# Climbing monkey construction kit

**Who it is for**
- A brand that sells school craft kits online. A pupil aged ten or over builds a small battery monkey that travels hand over hand under a taut, level string.
- Teachers use it to show how a fast motor drives slow limbs, so the drive must stay in view.
- It is a cheap product: 50,000 kits a year.

**At work**
- String 2 mm thick; speed 1 to 2 m a minute.
- 3 V from two AA cells (LR6); motor rated at 1 W.
- At most 150 g with cells.
- One hand bears three times the toy's weight without a lasting bend.
- The hands pass without touching.
- If a child holds an arm while it runs, the drive survives.
- Used in dry classrooms. To be assessed to EN 71-1 and EN 62115.

**Building it**
- Tools: a small cross-head screwdriver and pliers. No soldering or loose glue.
- No hand push above 60 N.
- It shares the brand's system: M2 screws and nuts, 2 mm steel rods, and holes at 5 mm pitch along the structural pieces, so that pupils can rebuild it.

**Posting and returns**
- It ships in a flat parcel. No stiff piece or ready-joined group is longer than 105 mm or thicker than 35 mm.
- Missing and mixed-up pieces cause most returns: at most 20 different shapes of our own make, and no left and right versions.

**The maker**
- A maker of small moulded and pressed kit parts.
- Its moulds open straight, without slides.
- Factory labour is limited to a few minutes of bench work per kit.

---

## What the string and the pupil ask

I first put the toy at 115 g, but its pieces add up to about 132 g, and a clutch, a gear cover, a fuse and a stop for the cranks are still to come. So I load every piece for the 150 g that the brief allows, or 1.47 N. Three times that on one hand is 4.4 N. A small 3 V motor runs at about 13,000 rpm under load, while the hands need only some 10 to 20 cycles a minute. The two main choices are therefore how a hand lets go of the string, and how to lose a factor of about 800.

| Choice | Option | Result |
|---|---|---|
| Hand motion | Arms fixed to a turning shaft | Each hook turns upside down and drops the string |
| | Arms that only rock | Both hooks stay on the string and slide to and fro |
| | Crank and rocker link | Works, but adds a link and its pivots on each side |
| | **Crank, with a slot in the arm on a fixed rod** | Lifts and swings the hook; the slot costs no extra piece |
| Reduction | Three spur stages | 9.3:1 each: a 93-tooth wheel of 46.5 mm, over the 35 mm parcel limit once on its shaft |
| | Worm and spur gears | A worm's bore lies across the mould's opening, so it needs a slide |
| | **Four spur stages** | The largest wheel is 30.3 mm across |

## How the hands walk

Two cranks of 10 mm throw stand half a turn apart. Each arm turns on its crank pin and slides on a guide rod 35 mm below the crankshaft. The string lies about 61 mm above the pin, so a hook swings 10 × (35 + 61) / 35 = 27 mm each way. The lower hook carries the toy while the other passes up to 20 mm above it. That gives about 100 mm a turn.

The arms stand outside the gears, some 78 mm apart. Hooks straight above them would hang the toy from one side, so the forearms lean inward by 59° and bring both hooks within 10 mm of the middle. In thin strip the elbow would be the weak place. At its pair of holes the strip is 5.6 mm wide and 1.2 mm thick, and 4.4 N at 43 mm gives 4.4 × 43 / (5.6 × 1.2² / 6) = 141 MPa. Strip of 0.76 mm would see 351 MPa, hardly under the 355 that S355 bears. Soft DC01 would leave nothing for a held arm, even at 1.2 mm.

## Gears on a 5 mm grid

The stages are 10:48, 10:50, 10:58 and 10:58, together 807:1, which turns the crank at 16 rpm. Bearings moulded on the plate would need slides, so eight equal angle brackets carry the rods. Each has two shaft holes, 4.5 and 7.5 mm from its base, and its screws sit on the plate's 5 mm rows.

The axes can lie only where that grid allows. Centre distances come out at 14.87, 15.30, 17.20 and 17.20 mm, against standard ones of 14.5, 15, 17 and 17. Profile shift makes up the difference, and +0.5 on the pinions also prevents undercut of their ten teeth. Screw holes in plate and brackets are 2.05 mm, so the screws locate the axes.

The first large gear idles on the guide rod, which saves a fifth rod. The first two stages run on the left of the plate and the last two on the right.

## A seat that slips

Lifting takes about 1.47 N × 10 mm = 0.015 N·m at the crank; with friction I estimate up to 0.051. A stalled motor gives 3.5 mN·m × 807 = 2.8 N·m, or about 1.9 after losses. On the last wheel that is 1.9 / 0.0145 = 131 N, and 131 / (1.5 × 0.5 × 0.35) = 500 MPa in a tooth. Acetal bears 65.

So the last wheel sits on a plain round part of the crankshaft with a 2.5 mm press land. I estimate that it slips at 0.07 to 0.15 N·m. At 0.15 the tooth sees 10.3 N and 39 MPa. The cranks sit on flats, so they stay half a turn apart when the wheel slips.

## Pieces

| Piece | Material, process | What that asks of the shape |
|---|---|---|
| Chassis plate, 2 arms | ABS, injection moulded | Flat, with all holes along the opening |
| 3 pinions, 2 orange wheels | Acetal, injection moulded | Sprue on an end face |
| White wheel, cluster gear, 2 cranks | PA6, injection moulded | Cluster gear: sprue on its own boss, off the thrust face |
| 13 collars | HDPE, injection moulded | Short press land that a thumb can push on |
| 4 rods, 2 crank pins | C10C drawn wire, cut to length, nickel plated | Plain 2 mm; two flats on the crankshaft |
| 8 shaft brackets | DC01, zinc plated, stamped | 0.61 mm, one bend |
| Motor clip | Hard 304 strip, stamped | 0.3 mm, springs on the can |
| Holder bracket, 2 forearms | S355 strip, zinc plated, stamped | Bend radii of 2.1 and 1.9 mm |
| 2 hooks, 2 legs | DC01, zinc plated, stamped | Soft, for tight bends through holes |

That is 18 shapes, because both countershafts are one part. At 400,000 brackets and 650,000 collars a year, press tools and moulds are the natural choice.

Bought in are the 130-size motor, two LR6 cells, the cell holder with its knife switch and leads, the eyes, the chenille tail and 32 M2 screws with nuts.

## Leads and building

Two 1.2 mm leads run from the holder's tags, loop behind the plate, pass through two of its holes and are twisted onto the motor's tags. They cross no moving joint.

The factory presses on the pinions, the orange wheels, the crank pins with a collar each, and the right crank. The pupil then:

1. screws on the brackets, the motor under its clip, and the cell holder;
2. slides in the rods, and pushes on the white wheel, the collars and the left crank while holding the rod's far end;
3. screws hook, forearm and leg to each arm, and puts the arms on between collars;
4. connects the leads, adds eyes and tail, and snaps in the cells.

Collars pull off and screws undo, so the kit comes apart again. The groups that the factory presses are replaced whole.

## Check against the brief

- **Speed on a 2 mm string:** 16 rpm × 100 mm = 1.6 m a minute; to be tested, since it rests on the motor's loaded speed.
- **3 V, two AA, 1 W motor:** met; two cells of 1.5 V in series feed a motor bought as 3 V, 1 W.
- **Mass:** met, about 132 g with cells; cover, fuse, clutch and the cranks' stop may add 18 g at most.
- **Three times the weight on one hand:** partly met. The elbow bears it, even for a toy of 150 g, and reaches yield at 3 × 355 / 141 = 7.5 times. With forearms of 0.76 mm strip that would be 3 × 355 / 351 = 3.03 times, too close to rely on. The load also pulls the crank outward with 7.8 N, so the crankshaft sees (4.4 × 21.8 + 7.8 × 10) / 0.785 = 222 MPa at its bracket and about 240 where its flat begins, under the 300 or so that drawn C10C bears. But at the loosest fit a crank holds only 4.7 N, which the cranks' stop must mend.
- **Hands pass:** to be tested. I expect about 5 mm under load, and 3 mm if the toy bounces or each elbow is 1.5° off.
- **Held arm:** missed. The teeth hold, but at the top of the slip range a crank pin can meet 0.15 / 0.010 = 15 N. At 21.8 mm outside the bracket that alone puts 416 MPa in the 2 mm crankshaft, which may bend. If body and hook are both held, the elbow may bend too, at 15 × 43 / (5.6 × 1.2² / 6) = 480 MPa, and the arm before it: beside its upper slot and side holes 9.3 mm of width is left, and 15 × 44 / (9.3 × 2.5² / 6) = 68 MPa is well over the 40 or so that ABS bears. With the crank level, the arm also pulls it outward with 15 × 44 / 36 = 18 N, far more than the 4.7 N that the loosest fit holds. Even a slip at 0.07 N·m gives 7 × 44 / 36 = 8.6 N. The press seat must give way to a spring-loaded clutch that slips above the worst climbing load, 0.051 N·m for a 150 g toy, and by 0.08 N·m, where that force puts 416 × 0.08 / 0.15 = 222 MPa in the crankshaft. With the arm's outward pull and the torque it sees about 270, too near its yield, so it needs a stronger wire. The elbow can still meet 0.08 / 0.010 = 8 N, which the forearms of 1.2 mm strip bear at 8 × 43 / (5.6 × 1.2² / 6) = 256 MPa; strip of 0.76 mm would see 638. The arm then sees 68 × 8 / 15 = 36 MPa, too near 40 to rely on. Its upper slot carries nothing and must close, which leaves 11.6 mm of width and 8 × 44 / (11.6 × 2.5² / 6) = 29 MPa. The cranks' stop must bear more than 8 × 44 / 36 = 9.8 N. The clutch's spring force, its friction faces and its width have to be worked out.
- **Slip seat with age:** missed; acetal relaxes. A loose fit that has lost half its grip slips at 0.035 N·m, below the worst climbing load. The clutch's steel spring must prevent that.
- **Push under 60 N:** missed by the left crank in the worst case. I estimate 40 N for collars. With a 2 mm press land the white wheel would take 55 N, and twice that if its nylon is dry, so its land is 0.8 mm: 110 × 0.8 / 2 = 44 N for the dry wheel, or about 50 N since the stiff disc backs the whole land. Its grip is to be tested. The cranks keep a land of 2 mm, of which the shaft's chamfer leaves 1.7 mm and its flat 70% of the round. At the tightest fit a dry crank takes 110 × 1.7 / 2 × 0.7 = 65 N. A shorter land would ease that but hold less, and the arm that carries the toy pulls its crank outward with 1.47 × 44 / 25 = 2.6 N, and with 7.8 N at three times the weight. In moist nylon a crank holds 55 × 1.7 / 2 × 0.7 = 33 N at the tightest fit and 19 N at the middle one, but only 33 × 0.015 / 0.105 = 4.7 N at the loosest, and less once the nylon relaxes. No length of land serves both push and pull, so a stop that keeps each crank on its shaft has to be worked out; the land can then be shorter.
- **Tools, no solder or loose glue:** met; the screws are cross-head, pliers hold the nuts, the leads are twisted on, and the eyes bring their own adhesive.
- **M2, 2 mm rods, 5 mm pitch:** met. The pitch holds along the pieces, and all round holes in the arms are 2.2 mm, since 1.8 mm would be too tight for a free M2 screw or 2 mm rod.
- **Parcel:** met; the longest piece is the 92 mm guide rod, of 105 allowed, and the thickest group about 30 mm, of 35.
- **Shapes:** met, 18, with none handed. A last wheel that turns free on its shaft and one cover shape for both sides will make 20, so the clutch's spring must be bought in, and the cranks' stop must be bought in too or need no new shape.
- **EN 71-1 and EN 62115:** missed so far, and to be tested once mended. Open gears and the lack of a fuse are the risks; I left the first to keep the drive in view, and the second for cost. The gears need a clear cover and the cell holder a resettable fuse. Cover and clutch share the 4.9 mm between the last wheel and the end of the passing crank pin, so they have to be worked out together, with one cover shape that closes both sides. The fuse must carry the 0.3 A of climbing and trip below the 2 A of a stalled motor; its rating and its place have to be settled with the holder's maker.
- **Drive in view:** met; no gear has a cover, and the one to come is clear.
- **Moulds without slides:** met; all bores, hubs and teeth lie along the opening.
- **Factory labour:** to be tested; the bench has ten parts to press on for each kit, and the clutch will add to its work.
- **Dry classrooms:** met; our steel pieces are all plated or stainless.
- **Cost:** not costed; pieces, tools, bought parts and bench work have to be priced for 50,000 kits a year before release.

The clutch, the gear cover, the fuse, the cranks' stop, the closed arm slot and the stronger crankshaft are not in the model below yet, and I hold back its release until they all are.

design.py (build123d, millimetres) builds the pieces and their assembly, and ends with product, the parts list, where each made piece names the folder of its shop programs. Its other words: bodies: what moves as one, the first standing still; joins: how the copies of a body hold; joints: a tree, each at 0 in the pose drawn; rattles: tumbles in a closed room; stops: copies that meet at the end of a range; loops: pins that close a linkage; couples: gears, screws, belts and cables; cables: drawn only; order: each copy with the way it comes from, and how far; show: about six seconds of the product at work; stands: false if it is held, hung or bolted down; along: threaded on before the wire is fixed; bends: pressed aside as the other moves; in_place: wound, tied or threaded where it sits; yearly: how many are made in a year; spec: the ratings, loads, sizes and flows of such a product; aside: pushed off its place meanwhile; drives: what moves each axis; tools: tool points with their payload; tolerances: datums, sizes and fits that matter, by piece. Part 1 of 2:

FILE: design.py
"""Rope-climbing monkey kit: one motor, four spur stages, two opposed cranks and two hooked arms that slide on a guide rod."""

import math

from build123d import *


LEFT, RIGHT = SIDES = (-1, 1)
LOW = (Align.CENTER, Align.CENTER, Align.MIN)
HIGH = (Align.CENTER, Align.CENTER, Align.MAX)

# ---- The kit's system
pitch = 5
hole_d = 2.2  # runs on a 2 mm rod, and clears an M2 screw
close_hole_d = 2.05  # in plate and shaft brackets, on screws of 1.98 at most: they locate each axis like dowels
rod_d = 2
lead_in = 0.3
play = 0.1  # at each running face, set on a slip of paper: 0.2 of end float
draft = 1
sheet = 0.61
bend_r = 0.5
corner_r = 1

# ---- Chassis plate. Chassis frame: x across, y back from the plate's front face, z up from its lower edge
plate_w, plate_h, plate_t = 39, 60, 2
rail_x = 17
plate_columns = (pitch / 2, 8, 13, rail_x)
plate_rows = [pitch * (k + 0.5) for k in range(12)]
window_x = (5, 14.5)
window_z = (25, 55)
lean = 4  # the plate leans back over the holder
plate_lift = 11.5  # above the holder

# ---- Shaft brackets, and the axes (y, z) that their holes give
bracket_w = 10
bracket_toe, bracket_reach = 2.5, 3.4  # from the screws to the inner edge and to the flange's outer face
bracket_r = 0.4
bracket_shoulder, bracket_tip_r = 2, 2.4
inner_hole, outer_hole = 4.5, 7.5
bearing_d = 2.1  # the plated rods run straight in the plated holes, at under 0.05 MPa m/s while it climbs
shoulder_x = rail_x + bracket_reach + play  # where hubs and collars begin
motor_axis = (-7.5, 15)
guide_axis = (plate_t + inner_hole, 10)
rear_axis = (plate_t + outer_hole, 25)
front_axis = (-inner_hole, 35)
crank_axis = (plate_t + outer_hole, 45)

# ---- Gears: 10:48, 10:50, 10:58, 10:58. Each mesh has a contact ratio of 1.47 and 0.09 of backlash;
# with the play of screws and bearings all taken up outward, the ratios are still 1.24, 1.15, 1.31 and 1.31
module, pressure_angle = 0.5, 20
thinning, root_round = 0.03, 0.12  # backlash off each tooth, and the height of the rounded root
tip_extra = 0.2  # keeps the wheels in mesh when the rods part in their holes
pinion_teeth, cluster_teeth, white_teeth, orange_teeth = 10, 48, 50, 58  # counts
pinion_shift, cluster_shift, white_shift, orange_shift = 0.5, 0.2, 0.05, -0.15  # to suit the hole grid
pinion_d, pinion_root_d, pinion_l, pinion_chamfer = 6.4, 3.9, 10, 0.7
pinion_seat = 7  # the shaft's end stops on a floor this deep
wheel_t = 1.5
hub_d, orange_hub_l, hub_fillet = 5, 2, 0.4
orange_hole_d, orange_hole_r = 1.8, 7.5
white_hub_d, white_hub_l = 4, 3
cluster_hub_d, cluster_hub_l, cluster_pinion_l = 6, 0.6, 4
gate_boss_d, gate_boss_r = 2, 8.5  # takes the cluster's sprue, whose scar runs clear between the brackets
tight_bore = 1.94  # pressed on a 2 mm rod
bore_band, wire_band = 0.032, 0.013  # either way, on each tight bore and on the drawn wire of the rods
guide_bore = 2.05  # leads the rod to the tight land
loose_bore = 2.1  # runs on the rod
land_l = 2  # the tight land of pinions and cranks
white_land_l = 0.8  # that of the white wheel, which a hand pushes on: 50 N at most in dry nylon
clutch_land = 2.5  # that of the orange wheels: it sets the torque at which the last one slips
vent_d = 1  # through the floor of a seat
crank_wheel_x = 25

# ---- Rods (left end, length), collars and cranks
guide_x, guide_l = -43, 92
countershaft_l = 60
crankshaft_x, crankshaft_l = -35.5, 75
flat_depth, flat_l = 0.4, 9.5  # one inside each crank, on opposite sides: they time the cranks and carry their torque
collar_d, collar_l = 5, 3
collar_bore, collar_land = 1.9, 1.5  # a thumb pushes it on with 40 N
throw = 10
crank_holes = (throw / 2, throw, 13)
crank_w, crank_t, crank_hub_l = 5, 5, 10.5
crank_floor = 1.3  # the crankshaft's end stops on this floor
pin_l, pin_out = 16, 4  # the crank pin stands out beyond the arm
crank_angle = 125  # the left crank, from backward over the top

# ---- Arms, measured from the crank pin toward the hand
arm_w, arm_t = 16, 2.5
arm_top, arm_bottom, arm_end = 30, -55, 3  # end holes, and the edge beyond them
arm_holes = (arm_top, 25, 10, 5, 0, -5, -10, -15, -20, -50, arm_bottom)
arm_slots = ((12.5, 22.5), (-47.5, -22.5))
slot_w = 2.3

# ---- Perforated strip: forearms, legs and hooks. A bend is (place along the blank, angle, inside radius)
# Under a toy of 150 g a hook gives about 3.2 upward and 3.8 outward. With all side play taken up the hands then pass about 5 apart,
# and about 3 apart on a bounce of 1.5 g or with each elbow 1.5 degrees off
strip_w, strip_l = 10, 55
strip_t, strip_r = 0.76, 0.65
forearm_t = 1.2  # the elbow bears 11 N at the hook without a set, 7.5 times the weight of a 150 g toy
forearm_bends = [(10.1, 25, 1.9), (12.5, 20, 1.9), (15, 14, 1.9)]  # the elbow's curve, in three steps: the first clears a screw's head, the middle one runs through the third pair of holes
leg_bends = [(47.5, 90, strip_r)]
leg_set = {LEFT: 82, RIGHT: 63.5}  # each leg is set by hand and clamped by its screw
hook_l, hook_taper, hook_tip_r = 30, 24.5, 2.4
hook_bends = [(12.5, 82, strip_r)]  # the finger stands open, over the other wrist's screws

# ---- Motor, size 130
motor_d, motor_flats, can_l, cap_l = 20, 15, 20, 5
motor_x = -14.5  # front face
boss_d, boss_l = 6, 1.6
cap_boss_d, cap_boss_l = 10, 2
motor_shaft_l = 9.5
can_wall, cap_wall, cap_spigot = 0.5, 1, 1.5
bush_d, bush_bore = 5, 2.05
magnet_r, magnet_w, magnet_z = 6.9, 11, (-16, -4)
core_d, core_z = 13, (-14, -6)
pole_w, shoe_t, shoe_gap = 1.8, 1, 1.8
coil_t, coil_r = 1.2, (2.4, 5)
commutator_d, commutator_l, commutator_z = 3.6, 4, -21.8
block_w, block_l, block_proud = 8, 4, 1  # the brush holder: it parts the tags, and butts on the clip's edge
tag_w, tag_t, tag_reach = 1.5, 0.3, 6.5  # the tags lie 8 apart, 2 from the clip and 1.5 from the can
tag_eye, tag_eye_d = 5.5, 0.8  # from the motor's axis to where a lead is twisted on
leaf_w, leaf_t = 1.5, 0.15  # brush leaf
brush_z = -22.3
lance_w, lance_l, lance_depth, lance_z = 2.5, 2.5, 0.8, -3.8  # pressed into the can, to stop each magnet

# ---- Motor clip
clip_screws = 25
clip_facet = 40
clip_t = clip_r = 0.3  # hard stainless strip, and its radius at the feet
clip_pinch = 0.25  # the screws draw the crown so far down on the can

# ---- Holder bracket
stem_t, stem_r = 0.91, 2.1

# ---- Cell holder, bought with its switch and leads; open side down. Its frame: the middle of the top face
holder_w, holder_l, holder_h = 33, 58, 15.5
holder_y = 7.5
holder_corner_r, holder_edge_r, end_wall_proud = 4.5, 0.5, 0.25
tray_floor, side_wall, front_wall, rear_wall = 1, 1.2, 1.2, 1.7
side_h = 7
catch_l, catch_r, catch_wrap = 12, 7.4, 42  # it curls round the cell, and its gap to the rib is 0.75 under the thinnest LR6
rib_t, rib_h, rib_y = 1, 12, ((-18, 1), (12, 28))  # they keep the cells under the catches and brace the rear wall
tray_screws = (4, 9)
notch_x, notch_w, notch_l, notch_h = 2, 2, 7, 2  # one for each lead, in the front edge
bridge_y, bridge_l, bridge_span, bridge_h, bridge_t = -20, 2, 2.4, 1, 0.9  # it bends the leads 0.2 into the window below it, and so grips them
peep, peep_y = (2.5, 1.5), -25.5
cell_d, cell_l, button_d, button_l = 14.3, 50.3, 5.1, 1.2  # IEC LR6 (AA)
cell_x, cell_z = 7.75, -8.2
eyelet_d, eyelet_bore, eyelet_rim_d, eyelet_rim_h = 2.5, 1.7, 4.4, 0.6
eyelet_splits, eyelet_split_w = 4, 0.3  # the rim is star-set
eyelet_head_d, eyelet_head_t = 4.2, 0.6
ring_d, ring_t = 5.5, 0.3  # a solder tag under each front eyelet, whose barrel is swaged tight in it
ring_tail_w, ring_tail_l, ring_turn = 2, 6, 45
spring_d, spring_tip_d, spring_wire = 7.5, 4.5, 0.5  # conical, 9 long when free: it presses with 6 N
plus_boss = spring_wire  # under each plus contact
spring_l = holder_l - front_wall - rear_wall - plus_boss - ring_t - eyelet_head_t - cell_l

# ---- Knife switch on the holder's rear wall. A hole in the sprung lever drops over the contact's pip (on) or a moulded pip (off).
# The lever presses on a pip with 2.4 N and climbs it with 4.8, which takes 3.5 N at the handle
lever_w, lever_l, lever_t, lever_drop = 5.5, 32, 0.5, 1.5  # the handle lies lower than the pivot
lever_slot, lever_slot_x = (4, 1.2), 26
lever_tail, lever_hub_d, lever_knee, lever_jog = 6.5, 7, 20, 2
lever_gap = 0.5  # behind the lever
lever_swing = 25
detent_d, detent_press, detent_depth = 2, 0.4, 0.4  # the hole; how far a pip springs the lever out, and stands in the hole
pivot_d, pivot_head_d = 3.5, 5.5  # the rivet is set on this shoulder, which leaves the lever free
heel_w, heel_l = 2.5, 9  # the land that the lever's tail bears on
stop_l, stop_w, stop_h, stop_reach = 4, 1.5, 1.6, 7
washer_d, washer_bore = 6.5, 3.7  # a wave washer holds the lever against the rivet's head with 4 N

# ---- Eyes, tail and leads
eye_d, eye_x, eye_back_t = 20, 12, 0.4
dome_d, dome_side, dome_h, dome_t = 19.4, 1.2, 3.2, 0.2
pupil_d, pupil_t = 12.5, 0.3
tail_d = 6
tail_z = -3.2
tail_path = [(12, 13, 1), (20, 26, 6), (29, 45, 5), (35, 66, 7), (36, 85, 12), (31, 104, 24), (23, 118, 39), (16, 125, 55), (9, 128, 72), (2, 128, 87), (-6, 120, 100), (-16, 100, 111)]
lead_d = 1.2
lead_lift_y = -16  # they leave the holder's top here and rise into the tail's turn
lead_bypass = [((2, -2, -7.5), (0.55, 0.55, 0.65)), ((6.8, 4, -3), (0.25, 1, 0.25))]  # bound in its pile, they part round the holder bracket
lead_loop = (25, 26)  # the top of their slack behind the plate (y, z)
lead_bows = {  # before the plate, on the way to the motor's tags: (place, direction)
    LEFT: [((-4, -6, 29.5), (0, -0.6, -0.8)), ((0, -14.5, 26), (0.6, -0.6, -0.5))],
    RIGHT: [((5.5, -7, 30), (0.5, -0.7, -0.55)), ((10, -17, 20), (0.1, -0.3, -1))],
}

# ---- M2 fasteners: ISO 7045 and ISO 4032
screw_d, screw_pitch, head_d, head_h = 2, 0.4, 4, 1.6
short_l, long_l = 5, 7
nut_flats, nut_h = 4, 1.6


def sin(angle):
    return math.sin(math.radians(angle))


def cos(angle):
    return math.cos(math.radians(angle))


def tan(angle):
    return math.tan(math.radians(angle))


def polar(r, angle):
    return r * cos(angle), r * sin(angle)


def bearing(a, b):
    """The direction from one axis (y, z) to another."""
    return math.degrees(math.atan2(b[1] - a[1], b[0] - a[0]))


# ======== Gears, cranks and collars: moulded


def teeth(count, shift, tip_d=None, root_d=None):
    """The outline of an involute spur gear, with a tooth on +X."""
    pitch_r = module * count / 2
    base_r = pitch_r * cos(pressure_angle)
    root_r = root_d / 2 if root_d else pitch_r - module * (1.25 - shift)
    tip_r = tip_d / 2 if tip_d else pitch_r + module * (1 + shift) + tip_extra
    thickness = module * (math.pi / 2 + 2 * shift * tan(pressure_angle)) - thinning

    def involute(r):
        angle = math.acos(min(base_r / r, 1))
        return math.tan(angle) - angle

    def half(r):
        return math.degrees(thickness / (2 * pitch_r) + involute(pitch_r) - involute(r))

    foot_r, step = root_r + root_round, 360 / count
    start_r = max(base_r, foot_r)
    flank = [start_r + (tip_r - start_r) * f for f in (0, 0.12, 0.35, 0.65, 1)]
    with BuildSketch(mode=Mode.PRIVATE) as gear:
        with BuildLine():
            for middle in [k * step for k in range(count)]:
                for way in SIDES:
                    Spline([polar(r, middle + way * half(r)) for r in flank])
                    if foot_r < base_r:
                        Line(polar(foot_r, middle + way * half(base_r)), polar(base_r, middle + way * half(base_r)))
                ThreePointArc([polar(tip_r, middle + way * half(tip_r)) for way in (-1, 0, 1)])
                ThreePointArc(polar(foot_r, middle + half(foot_r)), polar(root_r, middle + step / 2), polar(foot_r, middle + step - half(foot_r)))
        make_face()
    return gear.sketch


def turned(*corners):
    """A room round Z, from the corners (r, z) of its wall."""
    with BuildSketch(Plane.XZ, mode=Mode.PRIVATE) as half:
        Polygon((0, corners[0][1]), *corners, (0, corners[-1][1]), align=None)
    return Solid.revolve(half.sketch.face(), 360, Axis.Z)


def bore(d, length, lead=lead_in):
    """The room of a bore from z = 0 up, with a lead-in at both ends."""
    r = d / 2
    return turned((r + lead_in, 0), (r, lead), (r, length - lead), (r + lead_in, length))


def relieved(depth, land=land_l):
    """The wall of a seat with its mouth on z = 0: a lead-in, a loose guide, and the tight land that ends at this depth."""
    guide, tight = guide_bore / 2, tight_bore / 2
    return (guide + lead_in, 0), (guide, lead_in), (guide, depth - land - lead_in), (tight, depth - land), (tight, depth)


def make_pinion():
    with BuildPart() as pinion:
        extrude(teeth(pinion_teeth, pinion_shift, pinion_d, pinion_root_d), pinion_l)
        with BuildSketch(Plane.XZ):  # the teeth's ends are chamfered to slide into mesh
            for z, way in ((0, 1), (pinion_l, -1)):
                Polygon((pinion_d / 2 - pinion_chamfer, z), (pinion_d / 2 + pinion_chamfer, z + 2 * way * pinion_chamfer), (pinion_d / 2 + pinion_chamfer, z), align=None)
        revolve(axis=Axis.Z, mode=Mode.SUBTRACT)
        add(turned(*relieved(pinion_seat)), mode=Mode.SUBTRACT)
        Hole(vent_d / 2)
    return pinion.part


clutch_lead = (wheel_t + orange_hub_l - clutch_land) / 2


def make_orange_wheel():
    with BuildPart() as wheel:
        extrude(teeth(orange_teeth, orange_shift), wheel_t)
        Cylinder(hub_d / 2, wheel_t + orange_hub_l, align=LOW)
        fillet(wheel.faces().filter_by(Plane.XY).sort_by(Axis.Z)[1].inner_wires()[0].edges(), hub_fillet)
        with PolarLocations(orange_hole_r, 4, start_angle=45):
            Hole(orange_hole_d / 2)
        add(bore(tight_bore, wheel_t + orange_hub_l, clutch_lead), mode=Mode.SUBTRACT)
    return wheel.part


def make_white_wheel():
    length = wheel_t + white_hub_l
    with BuildPart() as wheel:
        extrude(teeth(white_teeth, white_shift), wheel_t)
        Cylinder(white_hub_d / 2, length, align=LOW)
        fillet(wheel.faces().filter_by(Plane.XY).sort_by(Axis.Z)[1].inner_wires()[0].edges(), hub_fillet)
        with Locations(Pos(Z=length) * Rot(X=180)):
            add(turned(*relieved(length - lead_in, white_land_l), (tight_bore / 2 + lead_in, length)), mode=Mode.SUBTRACT)
    return wheel.part


cluster_l = cluster_hub_l + wheel_t + cluster_pinion_l


def make_cluster_gear():
    with BuildPart() as cluster:
        Cylinder(cluster_hub_d / 2, cluster_hub_l, align=LOW)
        extrude(Pos(Z=cluster_hub_l) * teeth(cluster_teeth, cluster_shift), wheel_t)
        with Locations((gate_boss_r, 0)):
            Cylinder(gate_boss_d / 2, cluster_hub_l, align=LOW)
        extrude(Pos(Z=cluster_hub_l + wheel_t) * teeth(pinion_teeth, pinion_shift, pinion_d, pinion_root_d), cluster_pinion_l)
        add(bore(loose_bore, cluster_l), mode=Mode.SUBTRACT)
    return cluster.part


def make_crank():
    """Web along +X, hub along +Z; z = 0 faces the arm."""
    with BuildPart() as crank:
        with BuildSketch():
            SlotCenterPoint((crank_holes[-1] / 2, 0), (0, 0), crank_w)
        extrude(amount=crank_t, taper=draft)
        Cone(crank_w / 2, crank_w / 2 - crank_hub_l * tan(draft), crank_hub_l, align=LOW)
        with Locations([(x, 0) for x in crank_holes]):
            add(bore(tight_bore, crank_t), mode=Mode.SUBTRACT)
        with BuildPart(mode=Mode.SUBTRACT):  # the crankshaft's seat, with its flat toward the web
            with Locations(Pos(Z=crank_hub_l) * Rot(X=180)):
                add(turned(*relieved(crank_hub_l - crank_floor)))
            with BuildSketch(Plane.XZ):
                flat = rod_d / 2 - flat_depth
                Polygon((flat, crank_floor), (rod_d, crank_floor), (rod_d, crank_hub_l), (flat + lead_in, crank_hub_l), (flat, crank_hub_l - 2 * lead_in), align=None)
            extrude(amount=rod_d, both=True, mode=Mode.SUBTRACT)
        Cylinder(vent_d / 2, crank_floor, align=LOW, mode=Mode.SUBTRACT)
    return crank.part


def make_collar():
    with BuildPart() as collar:
        Cylinder(collar_d / 2, collar_l, align=LOW)
        fillet(collar.edges().filter_by(GeomType.CIRCLE), lead_in)
        add(bore(collar_bore, collar_l, (collar_l - collar_land) / 2), mode=Mode.SUBTRACT)
    return collar.part


# ======== Rods: plain 2 mm wire


def rod(length):
    with BuildPart() as wire:
        Cylinder(rod_d / 2, length, align=LOW)
        chamfer(wire.edges().filter_by(GeomType.CIRCLE), lead_in)
    return wire.part


def make_guide_rod():
    return rod(guide_l)


def make_rear_countershaft():
    return rod(countershaft_l)


def make_front_countershaft():
    return rod(countershaft_l)


def make_crankshaft():
    """The left crank points along +X, the right one along -X."""
    with BuildPart() as shaft:
        add(rod(crankshaft_l))
        for way, z in ((1, 0), (-1, crankshaft_l - flat_l)):
            with Locations((way * rod_d / 2, 0, z)):
                Box(2 * flat_depth, rod_d, flat_l, align=LOW, mode=Mode.SUBTRACT)
    return shaft.part


def make_crank_pin():
    return rod(pin_l)


# ======== Plate and arms: moulded


def make_chassis_plate():
    """Its back lies on z = 0."""
    (x0, x1), (z0, z1) = window_x, window_z
    with BuildPart() as plate:
        with BuildSketch():
            with Locations((0, plate_h / 2)):
                RectangleRounded(plate_w, plate_h, corner_r)
            with Locations([(side * (x0 + x1) / 2, (z0 + z1) / 2) for side in SIDES]):
                RectangleRounded(x1 - x0, z1 - z0, corner_r, mode=Mode.SUBTRACT)
        extrude(amount=plate_t, taper=draft)
        with Locations([(side * x, z) for side in SIDES for x in plate_columns for z in plate_rows if not (x0 < x < x1 and z0 < z < z1)]):
            Hole(close_hole_d / 2)
    return plate.part


def make_arm():
    """The crank pin's hole is the origin; the inner face lies on z = 0."""
    middle, span = (arm_top + arm_bottom) / 2, arm_top - arm_bottom
    with BuildPart() as arm:
        with BuildSketch():
            with Locations((middle, 0)):
                SlotOverall(span + 2 * arm_end, arm_w)
        extrude(amount=arm_t, taper=draft)
        with BuildSketch():
            for start, end in arm_slots:
                with Locations(((start + end) / 2, 0)):
                    RectangleRounded(end - start, slot_w, lead_in)
            with Locations([(x, 0) for x in arm_holes]):
                Circle(hole_d / 2)
            with Locations((middle, 0)), GridLocations(pitch, 2 * pitch, span // pitch, 2):
                Circle(hole_d / 2)
        extrude(amount=arm_t, mode=Mode.SUBTRACT)
    return arm.part


# ======== Sheet pieces: stamped. A blank runs along +X; a bend of a positive angle folds up


def k_factor(radius, t):
    return 0.38 if radius <= t else 0.43 if radius <= 3 * t else 0.5


def allowance(angle, radius, t):
    return math.radians(abs(angle)) * (radius + k_factor(radius, t) * t)


def along(bends, t, x):
    """The place on a bent piece's underside that lies x along its blank."""
    place, done = Location(), 0
    for middle, angle, radius in bends:
        arc = allowance(angle, radius, t)
        start = middle - arc / 2
        if x > start:
            pivot = t + radius if angle > 0 else -radius
            place *= Pos(start - done, 0, pivot) * Rot(Y=-angle * min((x - start) / arc, 1)) * Pos(Z=-pivot)
            done = min(x, start + arc)
    return place * Pos(X=x - done)


def both_sides(edge):
    return [(x, -y, r) for x, y, r in edge if y] + edge[::-1]


def blank(corners, holes):
    """The flat blank from its corners (x, y, radius) and its holes (x, y, d)."""
    with BuildSketch(mode=Mode.PRIVATE) as flat:
        Polygon([(x, y) for x, y, _ in corners], align=None)
        for x, y, r in corners:
            if r:
                fillet(flat.vertices().sort_by_distance((x, y, 0))[0], r)
        for x, y, d in holes:
            with Locations((x, y)):
                Circle(d / 2, mode=Mode.SUBTRACT)
    return flat.sketch.face()


def fold(flat, bends, t):
    """Sketched bends: each flat stretch of the blank is extruded, and its end is revolved into the next."""
    solids, start = [], 0
    for middle, angle, radius in [*bends, (flat.bounding_box().max.X, 0, 0)]:
        arc = allowance(angle, radius, t)
        end = middle - arc / 2
        stretch = flat.intersect(Solid.make_box(end - start, 4 * strip_w, 2, Plane((start, -2 * strip_w, -1)))).faces()[0]
        leg, place = Solid.extrude(stretch, (0, 0, t)), along(bends, t, start) * Pos(X=-start)
        solids.append(place * leg)
        if angle:
            axis = Axis((end, 0, t + radius if angle > 0 else -radius), (0, -angle, 0))
            solids += [place * Solid.revolve(face, abs(angle), axis) for face in leg.faces().filter_by(Plane.YZ).group_by(Axis.X)[-1]]
        start = end + arc
    return solids


def pair(x, d=hole_d):
    return [(x, side * pitch / 2, d) for side in SIDES]


def pointed(width, shoulder, length, tip_r):
    """The last two corners of an edge that tapers from its shoulder to a round tip."""
    run, half = length - tip_r - shoulder, width / 2
    slope = math.degrees(math.atan2(half, run) - math.asin(tip_r / math.hypot(half, run)))
    return [(shoulder, half, corner_r), (shoulder + half / tan(slope), 0, tip_r)]


def square_ended(length):
    return both_sides([(0, strip_w / 2, corner_r), (length, strip_w / 2, corner_r)])


strip_edge = square_ended(strip_l)
strip_holes = [hole for k in range(strip_l // pitch) for hole in pair(pitch * (k + 0.5))]


def make_forearm():
    with BuildPart() as forearm:
        add(fold(blank(strip_edge, strip_holes), forearm_bends, forearm_t))
    return forearm.part


def make_leg():
    with BuildPart() as leg:
        add(fold(blank(strip_edge, strip_holes), leg_bends, strip_t))
    return leg.part


hook_edge = both_sides([(0, strip_w / 2, corner_r), *pointed(strip_w, hook_taper, hook_l, hook_tip_r)])
hook_holes = [*pair(0.5 * pitch), *pair(4.5 * pitch), *[(k * pitch, 0, hole_d) for k in (1.5, 2.5, 3.5, 5.5)]]


def make_hook():
    with BuildPart() as hook:
        add(fold(blank(hook_edge, hook_holes), hook_bends, strip_t))
    return hook.part


bracket_bend = bracket_toe + bracket_reach - bracket_r - sheet  # where the bend starts
bracket_rise = bracket_bend + allowance(90, bracket_r, sheet) - bracket_r - sheet  # a height on the flange lies so much further along the blank
bracket_bends = [(bracket_bend + allowance(90, bracket_r, sheet) / 2, 90, bracket_r)]
bracket_edge = both_sides([(0, bracket_w / 2, corner_r / 2), *pointed(bracket_w, bracket_rise + bracket_shoulder, bracket_rise + outer_hole + bracket_tip_r, bracket_tip_r)])
bracket_holes = [*pair(bracket_toe, close_hole_d), *[(bracket_rise + h, 0, bearing_d) for h in (inner_hole, outer_hole)]]


def make_shaft_bracket():
    with BuildPart() as bracket:
        add(fold(blank(bracket_edge, bracket_holes), bracket_bends, sheet))
    return bracket.part


def folds(lengths, angles, radii, t):
    """Bends and blank length for a strip whose underside has these lengths from corner to corner."""
    setbacks = [0, *[(r + t * (a > 0)) * tan(abs(a) / 2) for a, r in zip(angles, radii)], 0]
    bends, x = [], 0
    for k, length in enumerate(lengths):
        x += length - setbacks[k] - setbacks[k + 1]
        if k < len(angles):
            arc = allowance(angles[k], radii[k], t)
            bends.append((x + arc / 2, angles[k], radii[k]))
            x += arc
    return bends, x


# The clip's walls, facets and crown all touch the motor's can
clip_crown = motor_flats / 2 - clip_pinch
clip_half = (motor_d / 2 - clip_crown * sin(clip_facet)) / cos(clip_facet)
clip_legs = [(clip_screws + pitch - motor_d) / 2, motor_flats / 2 + motor_d / 2 * tan(clip_facet / 2), (motor_d / 2 - clip_half) / sin(clip_facet)]
clip_turns = [90, -clip_facet, clip_facet - 90]
clip_bends, clip_l = folds([*clip_legs, 2 * clip_half, *clip_legs[::-1]], clip_turns + clip_turns[::-1], [clip_r, *[bend_r] * 4, clip_r], clip_t)
clip_edge = square_ended(clip_l)
clip_holes = [*pair(pitch / 2), *pair(clip_l - pitch / 2)]


def make_motor_clip():
    with BuildPart() as clip:
        add(fold(blank(clip_edge, clip_holes), clip_bends, clip_t))
    return clip.part


# The stem between plate and holder lies under the tail
stem_drop = (plate_lift - plate_t * sin(lean)) / cos(lean)
stem_heel = plate_t * cos(lean) - stem_drop * sin(lean)
stem_bends, stem_l = folds([pitch + stem_drop, holder_y + tray_screws[-1] - stem_heel + pitch / 2], [90 + lean], [stem_r], stem_t)
stem_edge = square_ended(stem_l)
stem_holes = [*pair(pitch / 2), *[(stem_l - pitch / 2 - tray_screws[-1] + y, 0, hole_d) for y in tray_screws]]


def make_holder_bracket():
    with BuildPart() as stem:
        add(fold(blank(stem_edge, stem_holes), stem_bends, stem_t))
    return stem.part


# ======== Cell holder: one bought unit

front_inside, rear_inside = front_wall - holder_l / 2, holder_l / 2 - rear_wall
lever_r, contact_reach = lever_w / 2, 2 * cell_x
lever_pivot = Pos(-cell_x, cell_z)
lever_edge = [
    (-lever_tail, -lever_r, lever_r - 0.05),
    (lever_knee - lever_jog, -lever_r, corner_r),
    (lever_knee, -lever_r - lever_drop, corner_r),
    (lever_l, -lever_r - lever_drop, lever_r - 0.05),
    (lever_l, lever_r - lever_drop, lever_r - 0.05),
    (lever_knee + lever_jog, lever_r - lever_drop, corner_r),
    (lever_knee, lever_r, corner_r),
    (-lever_tail, lever_r, lever_r - 0.05),
]


def pip():
    """A detent's pip on z = 0, with a flank of 45 degrees where the lever meets it."""
    r = detent_d / 2
    return turned((r + detent_press, 0), (r + detent_press, lever_gap), (r - detent_depth, lever_gap + detent_press + detent_depth))


def make_holder_tray():
    half, end = holder_w / 2, holder_l / 2
    rear_face = Plane.XZ.offset(-end)
    with BuildPart() as tray:
        with BuildSketch(Plane.XZ) as channel:  # floor and side walls
            Rectangle(holder_w, side_h, align=(Align.CENTER, Align.MAX))
            fillet(channel.vertices().group_by(Axis.Y)[-1], holder_edge_r)
            with Locations((0, -tray_floor)):
                Rectangle(holder_w - 2 * side_wall, side_h, align=(Align.CENTER, Align.MAX), mode=Mode.SUBTRACT)
        extrude(amount=end - holder_edge_r, both=True)
        with BuildSketch(Plane.XZ):  # a springy catch in the middle of each side; its slanting tip leads the cell in
            with BuildLine():
                inner, outer = [[Vector(cell_x, cell_z) + Vector(polar(r, -catch_wrap * f)) for f in (0, 0.5, 1)] for r in (catch_r, half - cell_x)]
                Polyline(inner[0], (half - side_wall, -side_h), (half, -side_h), outer[0])
                ThreePointArc(outer)
                Line(outer[-1], inner[-1])
                ThreePointArc(inner)
            make_face()
            mirror(about=Plane.YZ)
        extrude(amount=catch_l / 2, both=True)
        for way, wall in ((-1, front_wall), (1, rear_wall)):  # end walls
            with BuildPart() as end_wall:
                with BuildSketch(Plane.XZ.offset(-way * end)) as outline:
                    Rectangle(holder_w + 2 * end_wall_proud, holder_h, align=(Align.CENTER, Align.MAX))
                    fillet(outline.vertices().group_by(Axis.Y)[0], holder_corner_r)
                extrude(amount=wall, dir=(0, -way, 0))
                if way < 0:
                    fillet(end_wall.faces().sort_by(Axis.Y)[0].edges(), holder_edge_r)
        with BuildSketch(Plane.XY.offset(-tray_floor)):  # ribs between the cells
            for y0, y1 in rib_y:
                with Locations((0, (y0 + y1) / 2)):
                    Rectangle(rib_t, y1 - y0)
        extrude(amount=-rib_h)
        with Locations((0, bridge_y)):  # the bridge grips the leads
            Box(bridge_span + 2 * bridge_t, bridge_l, bridge_h + bridge_t, align=LOW)
        fillet(tray.edges().filter_by(Axis.Y).group_by(Axis.Z)[-1], bridge_t)
        with Locations((0, bridge_y, -tray_floor)):
            Box(bridge_span, bridge_l, bridge_h + tray_floor, align=LOW, mode=Mode.SUBTRACT)
        with BuildSketch():  # the leads' notches
            with Locations([(side * notch_x, notch_l / 2 - end) for side in SIDES]):
                Rectangle(notch_w, notch_l)
        extrude(amount=-notch_h, mode=Mode.SUBTRACT)
        with BuildSketch():
            with Locations([(side * cell_x, peep_y) for side in SIDES]):
                Rectangle(*peep)
            with Locations([(0, y) for y in tray_screws]):
                Circle(hole_d / 2)
        extrude(amount=-tray_floor, mode=Mode.SUBTRACT)
        with Locations(Pos(cell_x, front_inside, cell_z) * Rot(X=-90), Pos(-cell_x, rear_inside, cell_z) * Rot(X=90)):
            Cylinder(ring_d / 2, plus_boss, align=LOW)
        with BuildSketch(Plane.XZ):  # rivet holes
            with Locations([(side * cell_x, cell_z) for side in SIDES]):
                Circle(eyelet_d / 2)
        extrude(amount=end, both=True, mode=Mode.SUBTRACT)
        with BuildSketch(rear_face):  # a stop at each end of the lever's swing
            with Locations([lever_pivot * Rot(Z=turn) * Pos(stop_reach, way * (lever_w + stop_w) / 2) for way, turn in ((-1, 0), (1, lever_swing))]):
                RectangleRounded(stop_l, stop_w, lead_in)
        extrude(amount=-stop_h)
        with BuildSketch(rear_face):  # land under the lever's tail
            with Locations(lever_pivot * Rot(Z=lever_swing / 2) * Pos(X=heel_w / 2 - lever_tail)):
                RectangleRounded(heel_w, heel_l, lead_in)
        extrude(amount=-lever_gap)
        with Locations(rear_face.location * lever_pivot * Pos(*polar(contact_reach, lever_swing)) * Rot(X=180)):  # the detent for off
            add(pip())
    return tray.part


def make_switch_lever():
    """The pivot is the origin."""
    with BuildPart() as lever:
        with BuildSketch():
            add(blank(lever_edge, [(contact_reach, 0, detent_d)]))
            Circle(lever_hub_d / 2)
            Circle((pivot_d + play) / 2, mode=Mode.SUBTRACT)
            with Locations((lever_slot_x, -lever_drop)):
                SlotOverall(*lever_slot, mode=Mode.SUBTRACT)
        extrude(amount=lever_t)
    return lever.part


def rivet(grip):
    """A head on z = 0 inside the holder, and the shank through the grip."""
    with BuildPart(mode=Mode.PRIVATE) as head:
        Cylinder(eyelet_head_d / 2, eyelet_head_t, align=LOW)
        fillet(head.edges().sort_by(Axis.Z)[-1], 0.2)
        Cylinder(eyelet_d / 2, grip, align=HIGH)
    return head.part


def make_eyelet():
    """Its hollow tail is rolled over outside the front wall."""
    grip, hollow, rim = front_wall + ring_t + spring_wire, eyelet_bore / 2, eyelet_rim_d / 2
    with BuildPart() as eyelet:
        with BuildSketch(Plane.XZ):
            with BuildLine():
                Line((hollow, -grip), (rim, -grip))
                ThreePointArc((rim, -grip), ((rim + hollow) / 2, -grip - eyelet_rim_h), (hollow, -grip))
            make_face()
        revolve(axis=Axis.Z)
        with Locations((0, 0, -grip)):
            with PolarLocations(eyelet_d / 2, eyelet_splits, start_angle=45):
                Box(rim, eyelet_split_w, 2 * eyelet_rim_h, align=(Align.MIN, Align.CENTER, Align.CENTER), mode=Mode.SUBTRACT)
            add(Pos(Z=grip) * rivet(grip))
            Cylinder(hollow, grip / 2, align=LOW, mode=Mode.SUBTRACT)
    return eyelet.part


def make_pivot_rivet():
    grip, shoulder_l = rear_wall + plus_boss, lever_gap + lever_t
    with BuildPart() as pivot:
        add(rivet(grip))
        with Locations((0, 0, -grip)):
            Cylinder(pivot_d / 2, shoulder_l, align=HIGH)
        with Locations((0, 0, -grip - shoulder_l)):
            Cylinder(pivot_head_d / 2, eyelet_head_t, align=HIGH)
        fillet(pivot.edges().sort_by(Axis.Z)[0], lead_in)
    return pivot.part


def make_contact_rivet():
    """It is set solid over the spring's eye; its outer head carries the detent for on."""
    grip = rear_wall + spring_wire
    with BuildPart() as contact:
        add(rivet(grip))
        with Locations(Pos(Z=-grip) * Rot(X=180)):
            Cylinder(eyelet_head_d / 2, ring_t, align=LOW)
            add(pip())
    return contact.part


def make_solder_tag():
    with BuildPart() as tag:
        with BuildSketch():
            Circle(ring_d / 2)
            SlotCenterPoint((ring_tail_l / 2, 0), (0, 0), ring_tail_w)
            Circle(eyelet_d / 2, mode=Mode.SUBTRACT)
        extrude(amount=ring_t)
    return tag.part


def make_cell_spring():
    """Its end coil is wound in to an eye under the rivet's head."""
    base, tip, eye = spring_d / 2, spring_tip_d / 2, eyelet_d / 2
    with BuildPart() as spring:
        with BuildSketch(Plane.XZ):
            Polygon((eye, 0), (base, 0), (base, spring_wire), (tip, spring_l), (tip - spring_wire, spring_l), (base - spring_wire, spring_wire), (eye, spring_wire), align=None)
        revolve(axis=Axis.Z)
    return spring.part


def make_wave_washer():
    with BuildPart() as washer:
        Cylinder(washer_d / 2, lever_gap, align=LOW)
        Hole(washer_bore / 2)
    return washer.part


# ======== Other bought parts


def make_cell():
    with BuildPart() as cell:
        Cylinder(cell_d / 2, cell_l - button_l, align=LOW)
        chamfer(cell.edges().filter_by(GeomType.CIRCLE), 0.4)
        Cylinder(button_d / 2, cell_l, align=LOW)
    return cell.part


def screw(length):
    with BuildPart() as pan_head:
        Cylinder(head_d / 2, head_h, align=LOW)
        fillet(pan_head.edges().sort_by(Axis.Z)[-1], 0.9)
        Cylinder(screw_d / 2, length, align=HIGH)
        chamfer(pan_head.edges().sort_by(Axis.Z)[0], 0.24)
        for plane in (Plane.XZ, Plane.YZ):  # cross recess
            with BuildSketch(plane):
                Polygon((-1.1, head_h), (-0.3, 0.4), (0.3, 0.4), (1.1, head_h), align=None)
            extrude(amount=0.25, both=True, mode=Mode.SUBTRACT)
    return pan_head.part


def make_short_screw():
    return screw(short_l)


def make_long_screw():
    return screw(long_l)


def make_nut():
    corner, flat = nut_flats / 2 / cos(30), nut_flats / 2
    with BuildPart() as nut:
        with BuildSketch():
            RegularPolygon(corner, 6)
        extrude(amount=nut_h)
        with BuildSketch(Plane.XZ):
            Polygon((screw_d / 2, 0), (flat - 0.05, 0), (corner + 0.05, 0.25), (corner + 0.05, nut_h - 0.25), (flat - 0.05, nut_h), (screw_d / 2, nut_h), align=None)
        revolve(axis=Axis.Z, mode=Mode.INTERSECT)
    return nut.part


def motor_outline(inset=0.0):
    """The flat-sided section of can and end cap."""
    with BuildSketch(mode=Mode.PRIVATE) as outline:
        Circle(motor_d / 2 - inset)
        Rectangle(motor_d, motor_flats - 2 * inset, mode=Mode.INTERSECT)
        fillet(outline.vertices().filter_by(lambda v: abs(v.Y) > 1), max(1.5 - inset, 0.3))
    return outline.sketch


def brush_block():
    """The brush holder's room, let into the front flat of can and end cap."""
    return Solid.make_box(block_w, block_proud + can_wall, block_l, Plane((-block_w / 2, -motor_flats / 2 - block_proud, motor_x - strip_w / 2 - block_l)))


brush_seats = [Pos(Z=brush_z) * Rot(Y=turn) for turn in (0, 180)]


def make_motor_can():
    """The front face lies on z = 0 and the shaft points to +Z."""
    with BuildPart() as can:
        extrude(motor_outline(), -can_l)
        fillet(can.edges().group_by(Axis.Z)[-1], 0.8)
        Cylinder(boss_d / 2, boss_l, align=LOW)
        extrude(Pos(Z=-can_wall) * motor_outline(can_wall), -can_l, mode=Mode.SUBTRACT)
        Hole(bush_d / 2)
        with BuildPart(mode=Mode.PRIVATE) as lance:  # a dent that deepens toward the magnet
            with BuildSketch(Plane.XY.offset(lance_z)):
                with Locations((motor_d / 2, 0)):
                    Ellipse(lance_depth, lance_w / 2)
            loft([*lance.pending_faces, Vertex(motor_d / 2, 0, lance_z + lance_l)])
        with PolarLocations(0, 2):
            add(Pos(X=-can_wall) * lance.part)
            add(lance.part, mode=Mode.SUBTRACT)
        add(brush_block(), mode=Mode.SUBTRACT)
    return can.part


def make_motor_bush():
    with BuildPart() as bush:
        with BuildSketch(Plane.XY.offset(-can_wall)):
            Circle(bush_d / 2)
            Circle(bush_bore / 2, mode=Mode.SUBTRACT)
        extrude(amount=can_wall + boss_l)
    return bush.part


def make_motor_magnet():
    with BuildPart() as magnet:
        with BuildSketch(Plane.XY.offset(magnet_z[0])):
            Circle(motor_d / 2 - can_wall)
            Circle(magnet_r, mode=Mode.SUBTRACT)
            Rectangle(motor_d, magnet_w, align=(Align.MIN, Align.CENTER), mode=Mode.INTERSECT)
        extrude(amount=magnet_z[1] - magnet_z[0])
    return magnet.part


def make_motor_end_cap():
    rear = -can_l - cap_l
    with BuildPart() as cap:
        extrude(Pos(Z=rear) * motor_outline(), cap_l)
        fillet(cap.edges().group_by(Axis.Z)[0], 0.8)
        extrude(Pos(Z=-can_l) * motor_outline(can_wall), cap_spigot)
        with Locations((0, 0, rear)):
            Cylinder(cap_boss_d / 2, cap_boss_l, align=HIGH)
        fillet(cap.edges().sort_by(Axis.Z)[0], 0.6)
        extrude(Pos(Z=rear + cap_wall) * motor_outline(can_wall + cap_wall), cap_l + cap_spigot, mode=Mode.SUBTRACT)
        Hole(bush_bore / 2)
        add(brush_block(), mode=Mode.SUBTRACT)
        with Locations(brush_seats):
            add(make_motor_brush(), mode=Mode.SUBTRACT)
    return cap.part


def make_motor_brush():
    """A tag with an eye, which stands out of the brush holder's end, and its leaf on the commutator."""
    root, height = commutator_d / 2, (motor_flats + block_proud) / 2
    with BuildPart(mode=Mode.PRIVATE) as brush:
        with BuildSketch(Plane.XZ.offset(height)) as tag:
            with Locations((root, 0)):
                Rectangle(tag_reach - root, tag_w, align=(Align.MIN, Align.CENTER))
            fillet(tag.vertices().group_by(Axis.X)[-1], tag_w / 3)
            with Locations((tag_eye, 0)):
                Circle(tag_eye_d / 2, mode=Mode.SUBTRACT)
        extrude(amount=tag_t)
        with Locations((root, -height)):
            Box(leaf_t, height + root, leaf_w, align=(Align.MIN, Align.MIN, Align.CENTER))
    return brush.part


def make_motor_brush_holder():
    with BuildPart() as block:
        add(brush_block())
        fillet(block.edges().filter_by(Axis.X).group_by(Axis.Y)[0], lead_in)
        with Locations(brush_seats):
            add(make_motor_brush(), mode=Mode.SUBTRACT)
    return block.part


def make_motor_rotor():
    """Shaft and three-pole laminated core."""
    rear = -can_l - cap_l - cap_boss_l
    with BuildPart() as rotor:
        with BuildSketch(Plane.XY.offset(core_z[0])):
            Circle(core_d / 2)
            Circle(core_d / 2 - shoe_t, mode=Mode.SUBTRACT)
            with PolarLocations(core_d / 2, 3, start_angle=60):
                Rectangle(3 * shoe_t, shoe_gap, mode=Mode.SUBTRACT)
            with PolarLocations(0, 3):
                Rectangle(core_d / 2 - shoe_t / 2, pole_w, align=(Align.MIN, Align.CENTER))
            Circle(rod_d)
        extrude(amount=core_z[1] - core_z[0])
        with Locations((0, 0, rear)):
            Cylinder(rod_d / 2, motor_shaft_l - rear, align=LOW)
        chamfer(rotor.edges().sort_by(Axis.Z)[-1], lead_in)
    return rotor.part


def make_motor_coil():
    stack = core_z[1] - core_z[0]
    with BuildPart() as coil:
        with BuildSketch(Plane.YZ.offset(coil_r[0])):
            with Locations((0, sum(core_z) / 2)):
                RectangleRounded(pole_w + 2 * coil_t, stack + 2 * coil_t, coil_t)
                Rectangle(pole_w, stack, mode=Mode.SUBTRACT)
        extrude(amount=coil_r[1] - coil_r[0])
    return coil.part


def make_motor_commutator():
    with BuildPart() as commutator:
        Cylinder(commutator_d / 2, commutator_l)
        with PolarLocations(commutator_d / 2, 3, start_angle=30):
            Box(0.6, 0.2, commutator_l, mode=Mode.SUBTRACT)
        Hole(rod_d / 2)
    return commutator.part


def make_eye_back():
    with BuildPart() as back:
        Cylinder(eye_d / 2, eye_back_t, align=LOW)
    return back.part


def make_eye_dome():
    with BuildPart() as dome:
        with BuildSketch(Plane.XZ):
            for inset, mode in ((0, Mode.ADD), (dome_t, Mode.SUBTRACT)):
                r, h = dome_d / 2 - inset, dome_h - inset
                with BuildLine():
                    Polyline((0, h), (0, 0), (r, 0), (r, dome_side - inset))
                    Spline((r, dome_side - inset), (0, h), tangents=((-0.3, 1), (-1, 0)), tangent_scalars=(0.4, 1.4))
                make_face(mode=mode)
                if not inset:
                    Rectangle(eye_d / 2, dome_t, align=Align.MIN)
        revolve(axis=Axis.Z)
    return dome.part


def make_eye_pupil():
    with BuildPart() as pupil:
        Cylinder(pupil_d / 2, pupil_t, align=LOW)
    return pupil.part


def make_tail():
    """A chenille stem, wound once round the holder bracket; in the chassis frame."""
    r, x, y = (tail_d + stem_t) / 2, (strip_w - stem_t) / 2, plate_t + stem_t / 2
    with BuildPart() as tail:
        with BuildLine() as path:
            Line((x, y + r, tail_z), (-x, y + r, tail_z))
            ThreePointArc((-x, y + r, tail_z), (-x - r, y, tail_z), (-x, y - r, tail_z))
            Line((-x, y - r, tail_z), (x, y - r, tail_z))
            TangentArc((x, y - r, tail_z), (x + r, y, tail_z), tangent=(1, 0, 0))
            Spline((x + r, y, tail_z), *tail_path, tangents=((0, 1, 0), Vector(tail_path[-1]) - Vector(tail_path[-2])))
        with BuildSketch(Plane((x, y + r, tail_z), z_dir=(-1, 0, 0))):
            Circle(tail_d / 2)
        sweep(path=path.wire())
    return tail.part


# ======== Where the pieces stand

holder = Pos(0, holder_y, holder_h)
chassis = Pos(Z=holder_h + plate_lift) * Rot(X=-lean)
plate_front = chassis * Rot(X=90)  # X across, Y up, Z toward the viewer
plate_back = chassis * Pos(Y=plate_t) * Rot(X=90) * Rot(Y=180)


def on_axis(axis, x, way=RIGHT, angle=0):
    """On an axis (y, z) at x, with Z to that side and X at that angle."""
    return chassis * Location(Plane((x, *axis), x_dir=(0, *polar(1, angle)), z_dir=(way, 0, 0)))


def gap_toward(wheel_axis, pinion_axis, count):
    """The angle at which a wheel turns a gap to its pinion."""
    return bearing(wheel_axis, pinion_axis) + 180 / count

cluster_angle = bearing(guide_axis, rear_axis)
motor_pinion_angle = bearing(motor_axis, guide_axis) - (cluster_angle - gap_toward(guide_axis, motor_axis, cluster_teeth)) * cluster_teeth / pinion_teeth
motor = on_axis(motor_axis, motor_x, LEFT, 90)
white_wheel_x = -shoulder_x - white_hub_l - wheel_t
front_pinion_x = shoulder_x + orange_hub_l + wheel_t
rear_x, front_x = (x + pinion_seat - countershaft_l for x in (shoulder_x, front_pinion_x))
motor_pinion_x = motor_x - motor_shaft_l + pinion_seat

crank_x = {LEFT: crankshaft_x - crank_floor, RIGHT: crankshaft_x + crankshaft_l + crank_floor}
crank_turn = {LEFT: crank_angle, RIGHT: crank_angle + 180}
pin_axis = {side: tuple(a + b for a, b in zip(crank_axis, polar(throw, crank_turn[side]))) for side in SIDES}
cranks = {side: on_axis(crank_axis, crank_x[side], -side, crank_turn[side]) for side in SIDES}
arms = {side: on_axis(pin_axis[side], crank_x[side] + side * play, side, bearing(guide_axis, pin_axis[side])) for side in SIDES}
forearms = {side: arms[side] * Pos(arm_top - 1.5 * pitch, pitch / 2) * Rot(X=180) for side in SIDES}
wrists = {side: forearms[side] * along(forearm_bends, forearm_t, strip_l - pitch) for side in SIDES}
hooks = {side: wrists[side] * Pos(Z=-strip_t) for side in SIDES}
legs = {side: arms[side] * Pos(arm_bottom, 0, arm_t + strip_t) * Rot(Z=180 - side * leg_set[side]) * Rot(X=180) * Pos(-pitch / 2, -side * pitch / 2) for side in SIDES}

bracket_seats = [face * Pos(0, axis[1]) * Rot(Z=turn) * Pos(X=rail_x) for face, axis in ((plate_back, guide_axis), (plate_back, rear_axis), (plate_back, crank_axis), (plate_front, front_axis)) for turn in (0, 180)]
eyes = [plate_front * Pos(side * eye_x, plate_h) for side in SIDES]
front_seats = {side: holder * Pos(side * cell_x, front_inside, cell_z) * Rot(X=-90) for side in SIDES}  # on the walls' inner faces, Z toward the cells
rear_seats = {side: holder * Pos(side * cell_x, rear_inside, cell_z) * Rot(X=90) for side in SIDES}
solder_tags = {side: front_seats[side] * Pos(Z=z) * Rot(Z=-90 - side * ring_turn) for side, z in ((LEFT, 0), (RIGHT, plus_boss))}
spring_seats = [front_seats[LEFT] * Pos(Z=ring_t), rear_seats[RIGHT]]
lever_seat = rear_seats[LEFT] * Pos(Z=-rear_wall - lever_gap - lever_t)

# Each collar: its place, with Z toward the end that it is pushed on from, and its rod
collars = [
    (on_axis(guide_axis, -shoulder_x - cluster_l - play, LEFT), "Guide rod-1"),
    (on_axis(guide_axis, shoulder_x), "Guide rod-1"),
    *[(on_axis(guide_axis, crank_x[side] + side * out, side), "Guide rod-1") for out in (-collar_l, arm_t + 2 * play) for side in SIDES],
    (on_axis(front_axis, -shoulder_x, LEFT), "Front countershaft-1"),
    (on_axis(crank_axis, -shoulder_x + sheet + 2 * play + collar_l, LEFT), "Crankshaft-1"),  # inside the left bracket, against end float
    (on_axis(crank_axis, -shoulder_x, LEFT), "Crankshaft-1"),
    *[(cranks[side] * Pos(throw, 0, crank_t), f"Crank pin-{k}") for k, side in enumerate(SIDES, 1)],
    *[(arms[side] * Pos(Z=arm_t + play), f"Crank pin-{k}") for k, side in enumerate(SIDES, 1)],
]

# Each bolt: the face under its head, and the thickness that it clamps
bracket_bolts = [(seat * Pos(0, way * pitch / 2, sheet), sheet + plate_t) for seat in bracket_seats for way in SIDES]
tray_bolts = [(holder * Pos(0, y, -tray_floor) * Rot(X=180), tray_floor + stem_t) for y in tray_screws]
clip_bolts = [(plate_front * Pos(side * pitch / 2, motor_axis[1] + way * clip_screws / 2, clip_t) * Rot(Z=90), clip_t + plate_t + stem) for way, stem in ((1, 0), (-1, stem_t)) for side in SIDES]
short_bolts = bracket_bolts + tray_bolts + clip_bolts[:2]
long_bolts = [
    bolt
    for side in SIDES
    for bolt in (
        *[(wrists[side] * Pos(x, y, forearm_t), forearm_t + strip_t) for x, y, _ in pair(pitch / 2)],
        *[(forearms[side] * Pos(x, pitch / 2, forearm_t) * Rot(Z=90), forearm_t + arm_t) for x in (0.5 * pitch, 1.5 * pitch)],
        (arms[side] * Pos(X=arm_bottom) * Rot(X=180), arm_t + strip_t),
    )
] + clip_bolts[2:]

if __name__ == "__main__":
    pinion, orange_wheel, crank, collar, arm = make_pinion(), make_orange_wheel(), make_crank(), make_collar(), make_arm()
    shaft_bracket, forearm, hook, leg = make_shaft_bracket(), make_forearm(), make_hook(), make_leg()
    eyelet, solder_tag, cell_spring, cell, crank_pin = make_eyelet(), make_solder_tag(), make_cell_spring(), make_cell(), make_crank_pin()
    short_screw, long_screw, nut = make_short_screw(), make_long_screw(), make_nut()
    magnet, brush, coil = make_motor_magnet(), make_motor_brush(), make_motor_coil()
    eye_back, eye_dome, eye_pupil = make_eye_back(), make_eye_dome(), make_eye_pupil()
    assembly = Compound(children=[
        plate_front * Pos(Z=-plate_t) * make_chassis_plate(),  # Chassis plate-1
        *[seat * Pos(X=-bracket_toe) * shaft_bracket for seat in bracket_seats],  # Shaft bracket
        plate_front * Pos(Y=motor_axis[1] - (clip_screws + pitch) / 2) * Rot(Z=90) * make_motor_clip(),  # Motor clip-1
        plate_back * Pos(Y=pitch) * Rot(Z=-90) * make_holder_bracket(),  # Holder bracket-1
        holder * make_holder_tray(),  # Holder tray-1
        *[seat * Pos(Z=ring_t + spring_wire) * eyelet for seat in front_seats.values()],  # Eyelet
        *[place * solder_tag for place in solder_tags.values()],  # Solder tag
        *[seat * cell_spring for seat in spring_seats],  # Cell spring
        rear_seats[LEFT] * Pos(Z=plus_boss) * make_pivot_rivet(),  # Pivot rivet-1
        rear_seats[RIGHT] * Pos(Z=spring_wire) * make_contact_rivet(),  # Contact rivet-1
        lever_seat * make_switch_lever(),  # Switch lever-1
        lever_seat * Pos(Z=lever_t) * make_wave_washer(),  # Wave washer-1
        *[seat * Pos(Z=spring_l) * cell for seat in spring_seats],  # Cell
        motor * make_motor_can(),  # Motor can-1
        motor * make_motor_bush(),  # Motor bush-1
        *[motor * Rot(Z=turn) * magnet for turn in (0, 180)],  # Motor magnet
        motor * make_motor_end_cap(),  # Motor end cap-1
        motor * make_motor_brush_holder(),  # Motor brush holder-1
        *[motor * seat * brush for seat in brush_seats],  # Motor brush
        motor * make_motor_rotor(),  # Motor rotor-1
        *[motor * Rot(Z=turn) * coil for turn in (0, 120, 240)],  # Motor coil
        motor * Pos(Z=commutator_z) * make_motor_commutator(),  # Motor commutator-1
        on_axis(guide_axis, guide_x) * make_guide_rod(),  # Guide rod-1
        on_axis(rear_axis, rear_x) * make_rear_countershaft(),  # Rear countershaft-1
        on_axis(front_axis, front_x) * make_front_countershaft(),  # Front countershaft-1
        on_axis(crank_axis, crankshaft_x, RIGHT, crank_angle) * make_crankshaft(),  # Crankshaft-1
        on_axis(motor_axis, motor_pinion_x, LEFT, motor_pinion_angle) * pinion,  # Pinion-1
        on_axis(guide_axis, -shoulder_x, LEFT, cluster_angle) * make_cluster_gear(),  # Cluster gear-1
        on_axis(rear_axis, white_wheel_x, RIGHT, gap_toward(rear_axis, guide_axis, white_teeth)) * make_white_wheel(),  # White wheel-1
        on_axis(rear_axis, shoulder_x, RIGHT, bearing(rear_axis, front_axis)) * pinion,  # Pinion-2
        on_axis(front_axis, front_pinion_x, LEFT, gap_toward(front_axis, rear_axis, orange_teeth)) * orange_wheel,  # Orange wheel-1
        on_axis(front_axis, front_pinion_x, RIGHT, bearing(front_axis, crank_axis)) * pinion,  # Pinion-3
        on_axis(crank_axis, crank_wheel_x, RIGHT, gap_toward(crank_axis, front_axis, orange_teeth)) * orange_wheel,  # Orange wheel-2
        *[cranks[side] * crank for side in SIDES],  # Crank
        *[arms[side] * Pos(Z=arm_t + pin_out - pin_l) * crank_pin for side in SIDES],  # Crank pin
        *[place * collar for place, _ in collars],  # Collar
        *[arms[side] * arm for side in SIDES],  # Arm
        *[forearms[side] * forearm for side in SIDES],  # Forearm
        *[hooks[side] * hook for side in SIDES],  # Hook
        *[legs[side] * leg for side in SIDES],  # Leg
        *[place * short_screw for place, _ in short_bolts],  # Short screw
        *[place * long_screw for place, _ in long_bolts],  # Long screw
        *[place * Pos(Z=-grip - nut_h) * nut for place, grip in short_bolts + long_bolts],  # Nut
        *[place * eye_back for place in eyes],  # Eye back
        *[place * Pos(0, (pupil_d - dome_d) / 2 + dome_t, eye_back_t) * eye_pupil for place in eyes],  # Eye pupil
        *[place * Pos(Z=eye_back_t) * eye_dome for place in eyes],  # Eye dome
        chassis * make_tail(),  # Tail-1
    ])


# ======== The product


def point(place, x=0, y=0, z=0):
    return list((place * Pos(x, y, z)).position)


def heading(place, x=0, y=0, z=1):
    return list((Vector(point(place, x, y, z)) - place.position).normalized())


def named(piece, numbers):
    return [f"{piece}-{k}" for k in numbers]


def made(folder, material, finish, **more):
    return {"folder": folder, "material": material, "finish": finish, **more}


def motor_part(material, finish, grams):
    return {"bought": "brushed DC motor 130, 3 V 1 W", "material": material, "finish": finish, "grams": grams}


def holder_part(material, finish, grams, **more):
    return {"bought": "2 x AA cell holder with knife switch and 150 mm leads, 3 V", "material": material, "finish": finish, "grams": grams, **more}


def eye_part(finish, grams):
    return {"bought": "googly eye 20 mm, self-adhesive", "material": "PET", "finish": finish, "grams": grams}


def held_to(band, *skins):
    """The band of each round feature, given by a point on its skin."""
    return {"features": [{"at": list(at), "size": [-band, band]} for at in skins]}


def hinge(name, on, moves, place, **more):
    return {"name": name, "type": "hinge", "on": on, "moves": moves, "at": point(place), "axis": [1, 0, 0], **more}


def put(copies, place, way=1, travel=15):
    """They come along the Z of their place, from above (1) or from below (-1)."""
    return {"put": [copies] if isinstance(copies, str) else copies, "from": heading(place, z=way), "travel": travel}


def bolted(piece, first, bolts, first_nut):
    """Screw and nut, one bolt after the other; at this pitch a nut is held with pliers."""
    return [step for k, (place, _) in enumerate(bolts) for step in (put(f"{piece}-{first + k}", place, 1, 10), put(f"Nut-{first_nut + k}", place, -1, 8))]


def pushed_on(copy, side, travel=35):
    return {"put": [copy], "from": [side, 0, 0], "travel": travel}
